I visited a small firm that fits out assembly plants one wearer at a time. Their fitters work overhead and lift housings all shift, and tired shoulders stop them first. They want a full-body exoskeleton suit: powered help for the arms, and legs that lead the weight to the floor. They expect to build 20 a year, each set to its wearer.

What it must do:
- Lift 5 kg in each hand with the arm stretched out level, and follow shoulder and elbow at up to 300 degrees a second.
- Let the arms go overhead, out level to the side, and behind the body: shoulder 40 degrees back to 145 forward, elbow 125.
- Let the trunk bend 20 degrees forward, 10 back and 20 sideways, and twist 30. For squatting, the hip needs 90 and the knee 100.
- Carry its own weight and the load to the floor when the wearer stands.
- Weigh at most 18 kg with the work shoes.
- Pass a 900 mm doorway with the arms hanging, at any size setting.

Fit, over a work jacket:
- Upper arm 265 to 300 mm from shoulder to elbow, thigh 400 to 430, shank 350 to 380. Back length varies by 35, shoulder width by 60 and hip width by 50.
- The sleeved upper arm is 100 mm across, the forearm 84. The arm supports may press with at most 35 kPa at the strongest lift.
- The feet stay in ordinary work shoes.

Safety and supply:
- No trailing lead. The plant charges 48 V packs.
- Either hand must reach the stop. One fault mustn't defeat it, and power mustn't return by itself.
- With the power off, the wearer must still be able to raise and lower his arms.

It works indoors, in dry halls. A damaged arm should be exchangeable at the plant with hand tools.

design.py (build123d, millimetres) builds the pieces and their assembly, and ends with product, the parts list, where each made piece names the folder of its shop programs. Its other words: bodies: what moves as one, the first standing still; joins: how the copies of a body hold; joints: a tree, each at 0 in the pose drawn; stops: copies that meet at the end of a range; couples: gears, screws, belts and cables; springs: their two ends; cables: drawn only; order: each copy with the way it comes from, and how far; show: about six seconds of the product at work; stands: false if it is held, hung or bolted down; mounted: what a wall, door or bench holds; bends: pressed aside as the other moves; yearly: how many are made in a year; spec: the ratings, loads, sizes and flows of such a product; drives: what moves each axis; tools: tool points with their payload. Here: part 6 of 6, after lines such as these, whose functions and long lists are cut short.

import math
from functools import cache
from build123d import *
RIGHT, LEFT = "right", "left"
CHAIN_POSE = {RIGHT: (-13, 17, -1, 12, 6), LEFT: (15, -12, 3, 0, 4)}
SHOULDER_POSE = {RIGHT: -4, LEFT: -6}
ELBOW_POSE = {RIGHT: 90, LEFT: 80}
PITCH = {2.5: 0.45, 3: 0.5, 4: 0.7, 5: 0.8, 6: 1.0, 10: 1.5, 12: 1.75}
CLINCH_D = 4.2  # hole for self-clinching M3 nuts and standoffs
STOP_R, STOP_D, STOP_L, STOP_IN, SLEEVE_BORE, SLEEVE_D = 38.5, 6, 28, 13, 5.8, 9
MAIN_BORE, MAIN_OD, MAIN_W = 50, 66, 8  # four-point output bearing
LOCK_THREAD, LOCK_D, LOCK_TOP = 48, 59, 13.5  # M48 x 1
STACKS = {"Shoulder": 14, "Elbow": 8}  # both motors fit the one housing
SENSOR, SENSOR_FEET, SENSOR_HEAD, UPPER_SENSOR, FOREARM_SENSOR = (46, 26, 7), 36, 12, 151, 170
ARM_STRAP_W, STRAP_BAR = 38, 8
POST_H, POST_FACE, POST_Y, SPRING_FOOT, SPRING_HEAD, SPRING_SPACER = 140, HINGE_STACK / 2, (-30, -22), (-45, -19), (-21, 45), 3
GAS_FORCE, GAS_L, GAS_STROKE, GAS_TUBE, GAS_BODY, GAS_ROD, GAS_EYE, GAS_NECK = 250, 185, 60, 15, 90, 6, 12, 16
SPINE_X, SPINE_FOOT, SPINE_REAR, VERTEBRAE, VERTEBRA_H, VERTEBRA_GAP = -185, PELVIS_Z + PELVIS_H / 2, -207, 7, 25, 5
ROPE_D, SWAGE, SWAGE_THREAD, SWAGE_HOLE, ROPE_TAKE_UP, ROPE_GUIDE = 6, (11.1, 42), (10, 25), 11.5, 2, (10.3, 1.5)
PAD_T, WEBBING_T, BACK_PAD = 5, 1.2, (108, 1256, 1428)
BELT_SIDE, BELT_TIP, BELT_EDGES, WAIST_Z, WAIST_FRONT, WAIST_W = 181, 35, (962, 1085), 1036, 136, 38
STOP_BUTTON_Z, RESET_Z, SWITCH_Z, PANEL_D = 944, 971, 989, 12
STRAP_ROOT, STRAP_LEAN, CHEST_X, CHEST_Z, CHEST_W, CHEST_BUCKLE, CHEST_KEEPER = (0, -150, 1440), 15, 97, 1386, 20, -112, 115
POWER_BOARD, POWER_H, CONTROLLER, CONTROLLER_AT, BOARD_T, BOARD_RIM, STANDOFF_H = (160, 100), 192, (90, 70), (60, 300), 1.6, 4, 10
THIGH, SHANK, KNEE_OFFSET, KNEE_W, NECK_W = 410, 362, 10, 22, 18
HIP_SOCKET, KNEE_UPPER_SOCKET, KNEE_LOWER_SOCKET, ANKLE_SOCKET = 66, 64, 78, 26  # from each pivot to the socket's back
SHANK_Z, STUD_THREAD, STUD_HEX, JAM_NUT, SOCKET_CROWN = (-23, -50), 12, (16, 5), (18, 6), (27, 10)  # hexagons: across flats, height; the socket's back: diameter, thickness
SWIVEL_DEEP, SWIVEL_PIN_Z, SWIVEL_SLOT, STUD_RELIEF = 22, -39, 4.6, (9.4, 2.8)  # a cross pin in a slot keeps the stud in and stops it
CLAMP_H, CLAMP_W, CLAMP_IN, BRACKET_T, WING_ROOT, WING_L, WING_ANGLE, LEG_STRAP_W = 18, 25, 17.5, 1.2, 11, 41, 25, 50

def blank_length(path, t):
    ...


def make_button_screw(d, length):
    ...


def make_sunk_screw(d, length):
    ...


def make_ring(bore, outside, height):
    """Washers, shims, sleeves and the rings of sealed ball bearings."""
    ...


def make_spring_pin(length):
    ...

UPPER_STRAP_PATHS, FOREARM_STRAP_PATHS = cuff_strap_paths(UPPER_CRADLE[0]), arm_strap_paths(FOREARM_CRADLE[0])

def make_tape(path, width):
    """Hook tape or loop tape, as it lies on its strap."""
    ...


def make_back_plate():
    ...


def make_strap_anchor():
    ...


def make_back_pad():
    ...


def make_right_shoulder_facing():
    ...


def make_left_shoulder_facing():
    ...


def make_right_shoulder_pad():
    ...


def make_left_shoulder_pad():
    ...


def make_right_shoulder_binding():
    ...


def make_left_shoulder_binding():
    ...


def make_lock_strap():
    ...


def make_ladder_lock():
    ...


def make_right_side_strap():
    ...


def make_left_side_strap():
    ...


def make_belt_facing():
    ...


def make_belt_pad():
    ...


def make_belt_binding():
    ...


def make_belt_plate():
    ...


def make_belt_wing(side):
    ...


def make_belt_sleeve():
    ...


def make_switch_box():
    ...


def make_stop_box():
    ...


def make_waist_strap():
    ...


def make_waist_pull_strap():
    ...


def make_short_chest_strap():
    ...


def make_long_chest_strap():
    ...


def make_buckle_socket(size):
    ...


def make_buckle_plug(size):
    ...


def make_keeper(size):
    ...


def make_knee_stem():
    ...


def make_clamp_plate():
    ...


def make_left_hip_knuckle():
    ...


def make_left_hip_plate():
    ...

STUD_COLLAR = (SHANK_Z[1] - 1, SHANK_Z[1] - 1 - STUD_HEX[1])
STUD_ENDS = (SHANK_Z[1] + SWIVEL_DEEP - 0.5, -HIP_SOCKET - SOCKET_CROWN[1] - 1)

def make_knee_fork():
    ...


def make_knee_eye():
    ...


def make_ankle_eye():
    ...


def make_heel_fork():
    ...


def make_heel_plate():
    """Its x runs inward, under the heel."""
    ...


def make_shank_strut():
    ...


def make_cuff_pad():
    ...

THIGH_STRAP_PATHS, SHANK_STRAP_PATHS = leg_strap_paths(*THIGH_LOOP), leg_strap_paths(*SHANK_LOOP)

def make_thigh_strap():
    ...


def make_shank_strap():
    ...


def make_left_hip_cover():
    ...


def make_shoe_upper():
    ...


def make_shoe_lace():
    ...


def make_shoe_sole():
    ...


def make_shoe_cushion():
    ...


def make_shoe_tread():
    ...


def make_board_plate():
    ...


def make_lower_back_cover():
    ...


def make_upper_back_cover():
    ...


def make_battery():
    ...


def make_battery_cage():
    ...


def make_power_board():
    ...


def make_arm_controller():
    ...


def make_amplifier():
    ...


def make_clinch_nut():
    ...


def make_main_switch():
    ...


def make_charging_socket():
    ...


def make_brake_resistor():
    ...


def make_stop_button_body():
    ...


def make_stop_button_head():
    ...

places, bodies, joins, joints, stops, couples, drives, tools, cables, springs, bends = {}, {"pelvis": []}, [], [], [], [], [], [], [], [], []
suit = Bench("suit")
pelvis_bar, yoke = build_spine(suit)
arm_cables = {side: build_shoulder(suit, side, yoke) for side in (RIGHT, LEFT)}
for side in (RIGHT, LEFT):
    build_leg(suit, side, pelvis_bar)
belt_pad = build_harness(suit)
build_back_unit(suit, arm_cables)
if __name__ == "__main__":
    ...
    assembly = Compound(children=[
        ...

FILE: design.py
        *[at * make_cuff_pad() for at in places["Cuff pad"]],  # Cuff pad
        *[at * make_thigh_strap() for at in places["Thigh strap"]],  # Thigh strap
        *[at * make_tape(THIGH_STRAP_PATHS[1], LEG_STRAP_W) for at in places["Thigh loop tape"]],  # Thigh loop tape
        *[at * make_tape(THIGH_STRAP_PATHS[2], LEG_STRAP_W) for at in places["Thigh hook tape"]],  # Thigh hook tape
        *[at * make_knee_fork() for at in places["Knee fork"]],  # Knee fork
        *[at * make_knee_stem() for at in places["Knee stem"]],  # Knee stem
        *[at * make_spring_pin(KNEE_W) for at in places["Stem pin"]],  # Stem pin
        *[at * make_clamp_plate() for at in places["Clamp plate"]],  # Clamp plate
        *[at * make_button_screw(6, 16) for at in places["Button screw M6x16"]],  # Button screw M6x16
        *[at * make_knee_eye() for at in places["Knee eye"]],  # Knee eye
        *[at * make_shank_strut() for at in places["Shank strut"]],  # Shank strut
        *[at * make_shank_strap() for at in places["Shank strap"]],  # Shank strap
        *[at * make_tape(SHANK_STRAP_PATHS[1], LEG_STRAP_W) for at in places["Shank loop tape"]],  # Shank loop tape
        *[at * make_tape(SHANK_STRAP_PATHS[2], LEG_STRAP_W) for at in places["Shank hook tape"]],  # Shank hook tape
        *[at * make_ankle_eye() for at in places["Ankle eye"]],  # Ankle eye
        *[at * make_heel_fork() for at in places["Heel fork"]],  # Heel fork
        *[at * make_heel_plate() for at in places["Heel plate"]],  # Heel plate
        *[at * make_button_screw(5, 10) for at in places["Button screw M5x10"]],  # Button screw M5x10
        *[at * make_shoe_upper() for at in places["Shoe upper"]],  # Shoe upper
        *[at * make_shoe_sole() for at in places["Shoe sole"]],  # Shoe sole
        *[at * make_shoe_cushion() for at in places["Shoe cushion"]],  # Shoe cushion
        *[at * make_shoe_tread() for at in places["Shoe tread"]],  # Shoe tread
        *[at * make_shoe_lace() for at in places["Shoe lace"]],  # Shoe lace
        *[at * make_belt_wing(LEFT) for at in places["Left belt wing"]],  # Left belt wing
        *[at * make_switch_box() for at in places["Switch box"]],  # Switch box
        *[at * make_stop_box() for at in places["Stop box"]],  # Stop box
        *[at * make_left_hip_knuckle() for at in places["Left hip knuckle"]],  # Left hip knuckle
        *[at * make_left_hip_cover() for at in places["Left hip cover"]],  # Left hip cover
        *[at * make_left_hip_plate() for at in places["Left hip plate"]],  # Left hip plate
        *[at * make_back_plate() for at in places["Back plate"]],  # Back plate
        *[at * make_right_shoulder_pad() for at in places["Right shoulder pad"]],  # Right shoulder pad
        *[at * make_right_shoulder_facing() for at in places["Right shoulder facing"]],  # Right shoulder facing
        *[at * make_right_shoulder_binding() for at in places["Right shoulder binding"]],  # Right shoulder binding
        *[at * make_lock_strap() for at in places["Lock strap"]],  # Lock strap
        *[at * make_ladder_lock() for at in places["Ladder lock"]],  # Ladder lock
        *[at * make_right_side_strap() for at in places["Right side strap"]],  # Right side strap
        *[at * make_left_shoulder_pad() for at in places["Left shoulder pad"]],  # Left shoulder pad
        *[at * make_left_shoulder_facing() for at in places["Left shoulder facing"]],  # Left shoulder facing
        *[at * make_left_shoulder_binding() for at in places["Left shoulder binding"]],  # Left shoulder binding
        *[at * make_left_side_strap() for at in places["Left side strap"]],  # Left side strap
        *[at * make_strap_anchor() for at in places["Strap anchor"]],  # Strap anchor
        *[at * make_sunk_screw(4, 10) for at in places["Sunk screw M4x10"]],  # Sunk screw M4x10
        *[at * make_back_pad() for at in places["Back pad"]],  # Back pad
        *[at * make_belt_plate() for at in places["Belt plate"]],  # Belt plate
        *[at * make_belt_pad() for at in places["Belt pad"]],  # Belt pad
        *[at * make_belt_facing() for at in places["Belt facing"]],  # Belt facing
        *[at * make_belt_binding() for at in places["Belt binding"]],  # Belt binding
        *[at * make_belt_sleeve() for at in places["Belt sleeve"]],  # Belt sleeve
        *[at * make_buckle_socket(WAIST_W) for at in places["Waist buckle socket"]],  # Waist buckle socket
        *[at * make_buckle_plug(WAIST_W) for at in places["Waist buckle plug"]],  # Waist buckle plug
        *[at * make_waist_strap() for at in places["Waist strap"]],  # Waist strap
        *[at * make_waist_pull_strap() for at in places["Waist pull strap"]],  # Waist pull strap
        *[at * make_keeper(WAIST_W) for at in places["Waist keeper"]],  # Waist keeper
        *[at * make_buckle_socket(CHEST_W) for at in places["Chest buckle socket"]],  # Chest buckle socket
        *[at * make_buckle_plug(CHEST_W) for at in places["Chest buckle plug"]],  # Chest buckle plug
        *[at * make_short_chest_strap() for at in places["Short chest strap"]],  # Short chest strap
        *[at * make_long_chest_strap() for at in places["Long chest strap"]],  # Long chest strap
        *[at * make_keeper(CHEST_W) for at in places["Chest keeper"]],  # Chest keeper
        *[at * make_board_plate() for at in places["Board plate"]],  # Board plate
        *[at * make_ring(3, CLINCH_D, STANDOFF_H) for at in places["Board standoff"]],  # Board standoff
        *[at * make_clinch_nut() for at in places["Clinch nut"]],  # Clinch nut
        *[at * make_power_board() for at in places["Power board"]],  # Power board
        *[at * make_arm_controller() for at in places["Arm controller"]],  # Arm controller
        *[at * make_button_screw(3, 6) for at in places["Button screw M3x6"]],  # Button screw M3x6
        *[at * make_amplifier() for at in places["Amplifier"]],  # Amplifier
        *[at * make_brake_resistor() for at in places["Brake resistor"]],  # Brake resistor
        *[at * make_button_screw(4, 10) for at in places["Button screw M4x10"]],  # Button screw M4x10
        *[at * make_battery() for at in places["Battery"]],  # Battery
        *[at * make_battery_cage() for at in places["Battery cage"]],  # Battery cage
        *[at * make_lower_back_cover() for at in places["Lower back cover"]],  # Lower back cover
        *[at * make_stop_button_body() for at in places["Stop button body"]],  # Stop button body
        *[at * make_stop_button_head() for at in places["Stop button head"]],  # Stop button head
        *[at * make_ring(16, 20, 4) for at in places["Stop button nut"]],  # Stop button nut
        *[at * make_main_switch() for at in places["Main switch"]],  # Main switch
        *[at * make_main_switch() for at in places["Reset button"]],  # Reset button
        *[at * make_ring(PANEL_D, 15.5, 2) for at in places["Panel nut"]],  # Panel nut
        *[at * make_charging_socket() for at in places["Charging socket"]],  # Charging socket
        *[at * make_upper_back_cover() for at in places["Upper back cover"]],  # Upper back cover
        *[at * make_button_screw(3, 5) for at in places["Button screw M3x5"]],  # Button screw M3x5
    ])


def made(name, material, finish, **more):
    return {name: {"folder": name.lower().replace(" ", "_"), "material": material, "finish": finish, **more}}


def pair(name, material, finish, **more):
    return made("Right " + name, material, finish, **more) | made("Left " + name, material, finish, **more)


def bought(name, what, material=None, finish=None, grams=None, *threads, **more):
    words = {"material": material, "finish": finish, "grams": grams, "threads": list(threads)}
    return {name: {"bought": what, **{k: v for k, v in words.items() if v}, **more}}


def thread(male, d, pitch, start, end):
    return {"male": male, "d": d, "pitch": pitch, "from": list(start), "to": list(end)}


A6061, A7075, A5052 = "aluminium 6061-T6", "aluminium 7075-T6", "aluminium 5052-H32"
STAINLESS, SPRING_STEEL = "stainless steel 303", "stainless spring steel 301"
BRIGHT, BLACK, BLACK_NYLON, BLACK_CLOTH = "aluminium", "black anodised", "#1c1c1e plastic", "#18181a fabric"
REDUCER = "strain wave reducer, cup component set 17, 120 to 1, 24 N m"  # at 2000 rpm for its full life; 39 N m on average, 54 at peak
MOTORS = {kind: f"frameless servo motor kit D50, stack {STACKS[kind]}, 48 V winding for 7000 rpm, {torque} N m rated, with Hall sensors" for kind, torque in (("Shoulder", 0.42), ("Elbow", 0.25))}
MOTOR_PARTS = (("stator", "electrical steel", "grey steel", (69.3, 39.6)), ("windings", "copper", "copper", (43, 43)), ("Hall board", "FR4", "green", (1.9, 1.9)), ("rotor", "steel", "nickel", (48.8, 32.5)))
FREEWHEEL, MAIN_BEARING = "sprag clutch freewheel bearing 17 x 40 x 12, for press fits, 43 N m", "thin section bearing 50 x 66 x 8, four-point, 5 kN"
GAS_SPRING = f"gas spring, rod {GAS_ROD}, tube {GAS_TUBE}, {GAS_L} between its eyes, {GAS_STROKE} of travel, {GAS_FORCE} N"
STOP_BUTTON = "latching mushroom stop switch for a 16 mm hole, two break contacts, 60 V 1 A"
ENCODER, SHOE = "absolute magnetic ring encoder 58 x 64, 17 bit, 5 V", "work shoe, size 44"
STANDARDS = {"Cap": "ISO4762", "Button": "ISO7380", "Sunk": "ISO10642", "Set": "ISO4026"}
TAPE_GRAMS = 0.0003  # a square millimetre
LOCK = (0, 0, MAIN_W + 1.5), (0, 0, LOCK_TOP)

pieces = {}

for entry in (
    made("Drive disc", A6061, "polished aluminium"), made("Gear housing", A6061, "polished aluminium"), made("Motor housing", A6061, BRIGHT), made("End shield", A6061, BRIGHT),
    made("Rotor shaft", A7075, BRIGHT), made("Gear hub", A7075, BRIGHT), made("Motor cap", "PA12", "#38393d plastic"), made("Plug holder", "PA12", BLACK_NYLON),
    made("Output hub", A7075, BRIGHT, threads=[thread(True, LOCK_THREAD, 1, *LOCK)]), made("Lock ring", A7075, BRIGHT, threads=[thread(False, LOCK_THREAD, 1, (0, 0, MAIN_W), LOCK[1])]),
    *[made(n, A7075, BRIGHT) for n in ("Arm rail", "Arm slider", "Forearm bar")], made("Upper arm hoop", A7075, BLACK), made("Forearm hoop", A7075, BLACK),
    *[made(f"{limb} {n}", *made_of) for limb in ("Upper arm", "Forearm") for n, *made_of in (("cradle", "PA12", BLACK_NYLON), ("pad", "fabric", BLACK_CLOTH))],
    *[made(n, "hardened shaft steel", "ground steel") for n in ("Arch pin", "Bracket pin")], made("Strap anchor", A6061, BLACK), made("Clamp plate", A6061, BLACK),
    pair("upper arm shell", "PA12", BLACK_NYLON), pair("forearm shell", "PA12", BLACK_NYLON),
    made("Hinge pin", A7075, BRIGHT), made("Hinge cap", A7075, BRIGHT), made("Hinge spacer", A7075, BRIGHT), made("Yoke slide", A7075, BLACK), made("Swing link", A7075, BLACK), pair("post", A7075, BLACK),
    pair("lift link", A6061, BLACK), made("Root lug", A7075, BLACK), made("Tip lug", A7075, BLACK), made("Shoulder arch", A7075, BLACK), made("Drive bracket", A7075, BLACK), made("Back stay", A7075, BLACK),
    made("Pelvis bar", A7075, BLACK), made("Hip arm", A7075, BLACK), made("Vertebra", "PA12", BLACK_NYLON), made("Top vertebra", "PA12", BLACK_NYLON), made("Spine head", A7075, BLACK), made("Yoke", A7075, BLACK),
    made("Back plate", "PA12", BLACK_NYLON), made("Back pad", "fabric", BLACK_CLOTH), pair("shoulder pad", "fabric", BLACK_CLOTH), made("Belt pad", "fabric", BLACK_CLOTH),
    pair("shoulder facing", "fabric", BLACK_CLOTH), made("Belt facing", "fabric", BLACK_CLOTH),
    made("Belt plate", "PA12", BLACK_NYLON), pair("belt wing", A6061, BLACK), made("Belt sleeve", "fabric", BLACK_CLOTH), made("Switch box", "PA12", BLACK_NYLON), made("Stop box", "PA12", BLACK_NYLON),
    pair("side strap", "fabric", BLACK_CLOTH), *[made(n + " strap", "fabric", BLACK_CLOTH) for n in ("Lock", "Waist", "Waist pull", "Short chest", "Long chest", "Upper arm", "Forearm")],
    made("Thigh strap", "fabric", "#2e3036 fabric"), made("Shank strap", "fabric", "#2e3036 fabric"),
    made("Leg pin", STAINLESS, "stainless steel"), made("Hip fork", A7075, BLACK), pair("hip knuckle", A7075, BLACK), pair("hip plate", A7075, BRIGHT), pair("hip cover", "PA12", BLACK_NYLON),
    *[made(n, A7075, BRIGHT) for n in ("Hip clevis", "Hip eye", "Knee fork", "Knee eye", "Knee stem", "Strut socket", "Ankle eye", "Heel fork")],
    made("Hip stud", STAINLESS, "stainless steel", threads=[thread(True, STUD_THREAD, PITCH[STUD_THREAD], (0, 0, STUD_COLLAR[1] - STUD_RELIEF[1]), (0, 0, STUD_ENDS[1]))]),
    made("Hip socket", A7075, BRIGHT, threads=[thread(False, STUD_THREAD, PITCH[STUD_THREAD], (0, 0, -HIP_SOCKET), (0, 0, -HIP_SOCKET - SOCKET_CROWN[1]))]),
    made("Thigh strut", A6061, BLACK), made("Shank strut", A6061, BLACK), made("Strap collar", A6061, BLACK),
    made("Strap bracket", SPRING_STEEL, "stainless steel"), made("Cuff pad", "fabric", BLACK_CLOTH), made("Heel plate", SPRING_STEEL, "stainless steel"),
    made("Board plate", A5052, BLACK), made("Lower back cover", "PA12", BLACK_NYLON), made("Upper back cover", "PA12", BLACK_NYLON), made("Battery cage", "PA12", BLACK_NYLON),
    made("Unit arm", A6061, BLACK), made("Power board", "FR4", "black"), made("Arm controller", "FR4", "black"),
    bought("Circular spline", REDUCER, "cast iron", "grey steel", 75), bought("Flexspline", REDUCER, "alloy steel", "bright steel", 30),
    bought("Wave generator", REDUCER, "bearing steel", "bright steel", 45, thread(False, 3, 0.5, (0, -4, 8.8), (0, -9.4, 8.8)), thread(False, 3, 0.5, (4, 0, 8.8), (9.4, 0, 8.8))),
    *[bought(f"{kind} motor {part}", MOTORS[kind], material, finish, g) for part, material, finish, grams in MOTOR_PARTS for kind, g in zip(MOTORS, grams)],
    bought("Output bearing outer ring", MAIN_BEARING, "bearing steel", "bright steel", 37), bought("Output bearing inner ring", MAIN_BEARING, "bearing steel", "bright steel", 25.4),
    bought("Freewheel outer ring", FREEWHEEL, "bearing steel", "bright steel", 50), bought("Freewheel inner ring", FREEWHEEL, "bearing steel", "bright steel", 20),
    *[bought(f"{n} bearing {ring} ring", size) for n, size in (("Rotor", "BEARING 688"), ("Tip", "BEARING 684")) for ring in ("inner", "outer")],
    bought("Hinge bearing outer ring", "drawn cup needle bearing HK1812, 18 x 24 x 12", "bearing steel", "bright steel", 13),
    bought("Hinge bearing inner ring", "inner ring LR 15 x 18 x 12.5 for a needle bearing", "bearing steel", "bright steel", 7.3),
    bought("Arch bearing", "full-complement drawn cup needle bearing HN1210, 12 x 16 x 10", "bearing steel", "bright steel", 5.3),
    bought("Arch washer", "plain thrust washer 12 x 19 x 1, plastic", "plastic", "dark grey plastic", 0.25),
    bought("Thrust washer", "plain thrust washer 18 x 26 x 1, plastic", "plastic", "dark grey plastic", 0.4),
    bought("Output seal", "low-friction lip seal 54 x 62 x 4, NBR", "rubber NBR", "black rubber", 3), bought("Gear O-ring", "ORING 63x1.5"), bought("Rotor clip", "DIN6799 6"),
    bought("Encoder ring", ENCODER, "ferrite rubber on steel", "dark grey", 12), bought("Encoder reader", "read head for a magnetic ring encoder, 17 bit, 5 V", "plastic", "black plastic", 3),
    bought("Motor plug", "three-pole power connector MR30, plug and socket, 15 A", "PA6", "yellow plastic", 2),
    bought("Sensor plug", "wire-to-wire signal connector, 1 mm pitch, plug and socket, up to 5 poles", "PA6", "white plastic", 0.2),
    bought("Lead clip", "self-adhesive cable clip, 12 mm", "PA6", "black plastic", 0.2),
    *[bought(f"{n} lead grommet", f"slit silicone sleeve grommet {size}", "silicone", "black rubber", g) for n, size, g in (("Motor", "3 x 4.9 x 5", 0.1), ("Sensor", "4.2 x 5.9 x 29", 0.4))],
    bought("Stop sleeve", "polyurethane buffer sleeve 5.8 x 9 x 9", "TPU", "black rubber", 0.4),
    bought("Force sensor", "flat strain gauge shear load cell 500 N, for 35 N m off centre, 46 x 26 x 7, with built-in bridge amplifier, 0.5 to 4.5 V", A7075, BRIGHT, 19,
           *[thread(False, 4, 0.7, (way * x / 2, 0, z0), (way * x / 2, 0, z1)) for x, z0, z1 in ((SENSOR_FEET, 0, SENSOR[2] - 1), (SENSOR_HEAD, SENSOR[2], 1)) for way in (-1, 1)]),
    *[bought(f"{side} gas spring", GAS_SPRING, "mild steel S235", "black paint", 80) for side in ("Right", "Left")],
    bought("Shoulder screw", "shoulder screw 6 x 10, M5, ISO 7379, 12.9", "alloy steel", "blackened steel", 5.9, thread(True, 5, 0.8, (0, 0, -2.4), (0, 0, -9.5))),
    bought("Spring spacer", f"nylon spacer 6.2 x 10 x {SPRING_SPACER}", "PA6", "black plastic", 0.2),
    bought("Large washer M5", "large or penny washer ISO7093 M5, 15 x 1, zinc steel", "steel", "zinc steel", 1.2),
    bought("Large washer M6", "large or penny washer ISO7093 M6, 18 x 1.6, zinc steel", "steel", "zinc steel", 2.8),
    bought("Ladder lock", "ladder lock buckle for 38 mm webbing, black acetal", "acetal (POM)", "black plastic", 3),
    bought("Cable grommet", "slit strain relief grommet for a 6 mm cable, 9 mm notch", "rubber NBR", "black rubber", 0.7),
    bought("Sleeve bush", "plain sleeve bush 10 x 12 x 6, plastic", "plastic", "dark grey plastic", 0.3),
    bought("Flanged bush", "flanged plain bush 10 x 12 x 7, flange 18, plastic", "plastic", "dark grey plastic", 0.56),
    *[bought(f"{n} pin", f"roll pin 4 x {length}, ISO 8752", "spring steel", "oiled spring steel", g) for n, length, g in (("Spring", 30, 1.8), ("Lug", 24, 1.4), ("Stem", 22, 1.3), ("Swivel", 12, 0.7))],
    bought("Insert M4x6", "INSERT M4x6"), bought("Jam nut M12", "ISO4035 M12"),
    bought("Disc spring", "disc spring DIN 2093 A 20 x 10.2 x 1.1, free height 1.55, 1520 N", "spring steel", "oiled spring steel", 2),
    bought("Rope washer", "thick hardened washer DIN 6340, 10.5 x 28 x 4", "steel", "blackened steel", 16.6),
    *[bought(f"{limb} {kind} tape", f"sew-on {kind} tape, nylon, {width} wide, cut to length", "fabric", BLACK_CLOTH, round(blank_length(path, WEBBING_T) * width * TAPE_GRAMS, 1))
      for limb, paths, width in (("Upper arm", UPPER_STRAP_PATHS, ARM_STRAP_W), ("Forearm", FOREARM_STRAP_PATHS, ARM_STRAP_W), ("Thigh", THIGH_STRAP_PATHS, LEG_STRAP_W),
                                 ("Shank", SHANK_STRAP_PATHS, LEG_STRAP_W)) for kind, path in zip(("loop", "hook"), paths[1:])],
    bought("Spine rod", "pultruded carbon fibre spring rod 4 mm, cut to length", "carbon fibre composite", "black plastic", 5, flexible=True), bought("Lock nut M10", "ISO7040 M10"),
    bought("Rope terminal", "swaged stud terminal M10 on 6 mm galvanised wire rope 7 x 19, grade 1960, breaking at 25.5 kN, made up to length and pre-stretched", "stainless steel 316", "stainless steel", 38,
           thread(True, SWAGE_THREAD[0], PITCH[SWAGE_THREAD[0]], (0, 0, 0), (0, 0, -SWAGE_THREAD[1]))),
    bought("Spine band", "rubber ring band 8 x 3, free length 150, a tension spring", "rubber NR", "black rubber", 10),
    *[bought(f"{kind} buckle {part}", f"snap buckle for {size} mm webbing, side release, black acetal", "acetal (POM)", "black plastic", g)
      for kind, size, part, g in (("Waist", 38, "socket", 6.4), ("Waist", 38, "plug", 5.6), ("Chest", 20, "socket", 2.1), ("Chest", 20, "plug", 1.9))],
    *[bought(f"{n} binding", "woven nylon binding tape, 18 wide, cut to length", "fabric", "#2a2a2d fabric", g) for n, g in (("Right shoulder", 4), ("Left shoulder", 4), ("Belt", 7))],
    bought("Waist keeper", "elastic keeper loop for 38 mm webbing", "fabric", BLACK_CLOTH, 2), bought("Chest keeper", "elastic keeper loop for 20 mm webbing", "fabric", BLACK_CLOTH, 1),
    bought("Battery", "lithium-ion battery pack 48 V 3 Ah, 13 high-drain cells 18650, 30 A, with protection board, thermistor, fused charging lead and keyed plugs", "plastic", "black plastic", 680),
    bought("Amplifier", "servo amplifier for brushless motors, 48 V, 10 A, 20 A peak, CANopen", "aluminium", "dark grey plastic", 45),
    bought("Board standoff", f"STANDOFF M3x{STANDOFF_H}"), bought("Clinch nut", "CLINCH M3"),
    *[bought(n, what, "brass", "nickel", 7, thread(True, PANEL_D, 0.75, (0, 0, 0), (0, 0, -11))) for n, what in (
        ("Main switch", "latching push switch for a 12 mm hole, 60 V 2 A"), ("Reset button", "panel push button 12 mm, momentary, 60 V 1 A"),
        ("Charging socket", "two-pole charging socket for a 12 mm hole, sunk female contacts, 60 V 3 A"))],
    bought("Panel nut", "ring nut M12 x 0.75", "brass", "nickel", 1, thread(False, PANEL_D, 0.75, (0, 0, 0), (0, 0, 2))),
    bought("Brake resistor", "wirewound brake resistor in an aluminium case, 10 ohm, 50 W, with a thermal switch", "aluminium", "gold anodised", 32),
    bought("Stop button body", STOP_BUTTON, "PA6", "yellow plastic", 10, thread(True, 16, 1, (0, 0, -0.5), (0, 0, -9.5))), bought("Stop button head", STOP_BUTTON, "PA6", "red plastic", 6),
    bought("Stop button nut", "fixing ring M16 x 1", "PA6", "grey plastic", 1.5, thread(False, 16, 1, (0, 0, 0), (0, 0, 4))),
    bought("Shoe upper", SHOE, "leather", "#5c554c leather", 170, prop=True), bought("Shoe sole", SHOE, "foam", "#d8d6d0 rubber", 75, prop=True),
    bought("Shoe tread", SHOE, "rubber", "#6b6b5e rubber", 90, prop=True), bought("Shoe cushion", SHOE, "TPU", "#737a7c rubber", 10, prop=True),
    bought("Shoe lace", SHOE, "fabric", "#2446b4 fabric", 5, prop=True),
    *[bought(n, f"{STANDARDS[n.split()[0]]} {n.split()[-1]}") for n in places if " screw M" in n], *[bought(f"Dowel {size}", f"ISO2338 {size}") for size in ("4x12", "5x12", "5x28")],
    *[bought(f"Stop dowel {d}x{length}", f"through-hardened parallel pin ISO 8734 A, {d} m6 x {length}", "hardened steel, 60 HRC", "ground steel", g) for d, length, g in ((STOP_D, STOP_L, 6.2), (5, 14, 2.1), (5, 26, 4))],
):
    pieces |= entry


def arms(chain, shoulder, elbow):
    """Both arms with their hinges at these angles."""
    return {f"{side} {name}": angle - pose for side in (RIGHT, LEFT) for name, angle, pose in (
        *[(f"chain {k + 1}", angle, CHAIN_POSE[side][k]) for k, angle in enumerate(chain)], ("shoulder", shoulder, SHOULDER_POSE[side]), ("elbow", elbow, ELBOW_POSE[side]))}


def stride(side, share):
    return {f"{side} {name}": share * angle for name, angle in (("hip", 30), ("knee", 45), ("ankle", -10), ("hip abduction", 8), ("leg turn", -15))}


def spine(part, value):
    return {f"spine {k}.{part}": value for k in range(1, VERTEBRAE)}


product = {
    "name": "Powered exoskeleton suit",
    "yearly": 20,
    "pieces": pieces,
    "bodies": bodies,
    "joins": joins,
    "joints": joints,
    "stops": stops,
    "couples": couples,
    "springs": springs,
    "bends": bends,
    "drives": drives,
    "tools": tools,
    # Supply rails
    #   48 V (54.6 full, 41.6 when a charge ends), 26 A at most: battery, through the power board's 30 A fuse (5 mm lead, two cores of 2 mm²). The charging socket has its own fused lead to the pack's protection board.
    #   48 V, 1 A: through a second fuse and the main switch, to the 5 V converter and the stop circuit. Switched off, nothing draws current.
    #   48 V to the drives: through two 30 A direct-current relays in series, to the four amplifiers (4 mm leads). A shoulder motor takes 8 A rated and 9.1 at peak, an
    #   elbow motor 4.8 and 5.4; at full speed that is 7 and 4 A from this rail, 8.1 and 4.6 when a charge ends, and the controllers keep the sum under 26 A.
    #   An ideal diode between the relays lets nothing back into the battery: while the arms are lowered the rail rises to 58 V, where a chopper feeds up to 330 W
    #   to the brake resistor (3 mm lead).
    #   5 V, 0.5 A: the power board's converter, to both arm controllers (3 mm leads); 3.3 V is made on each controller.
    # Motors, with their Hall sensors: each has its own amplifier, and a 6 mm cable with a keyed plug under the motor's cap; 2.5 mm leads go on to the stator.
    # Output encoders, and force sensors with amplifiers of their own: 1.6 mm leads to plugs beside it, and by screened cores of the same cable to that amplifier.
    # Amplifiers and controllers: CANopen at 1 Mbit/s (3 mm leads); one more lead links the two controllers. There are no brakes and no fans.
    # Switch box on the belt's left, with stop button, reset button and main switch, and stop box on its right, with a second stop button (6 mm cables): each button
    #   has one contact in the coil circuit of each relay, in series with the other button's; either cuts the drives and leaves the logic alive. They stay off until the reset button is pressed. Then one controller closes the first relay,
    #   and the other, having found no welded contact, a small one that fills the buffers through 47 ohm and a resettable fuse; the second relay follows when they
    #   are three quarters full. Each controller alone cuts every path to the drives, and both give up if the buffers aren't full in half a second.
    "cables": cables,
    "order": suit.steps,
    "show": [
        {"move": {**arms((-10, 0, 8, 10, 0), 35, 15), **spine("tilt", 2.5), **stride(RIGHT, 1)}, "seconds": 1.1},
        {"move": {**arms((-12, 0, 8, 10, 0), 20, 105), **spine("tilt", 0), **stride(RIGHT, 0)}, "seconds": 0.9},
        {"move": {**arms((-15, 0, 12, 0, 0), 135, 35), **spine("turn", 3), **stride(LEFT, 1)}, "seconds": 1.3},
        {"move": {**arms((-15, 12, 39, 56, -19), -15, 15), **spine("turn", 0), **stride(LEFT, 0)}, "seconds": 1.3},
        {"move": arms((0, 10, 8, 5, -5), -35, 90), "seconds": 1},
        {"move": dict.fromkeys(arms(CHAIN_POSE[RIGHT], 0, 0), 0), "seconds": 0.8},
    ],
    "stands": False,
    "mounted": [belt_pad],  # it is worn, and the belt is strapped round the wearer's hips; heel plates lie under the insoles of the shoes
    "spec": {"grams": 17000, "volts": 48},
}
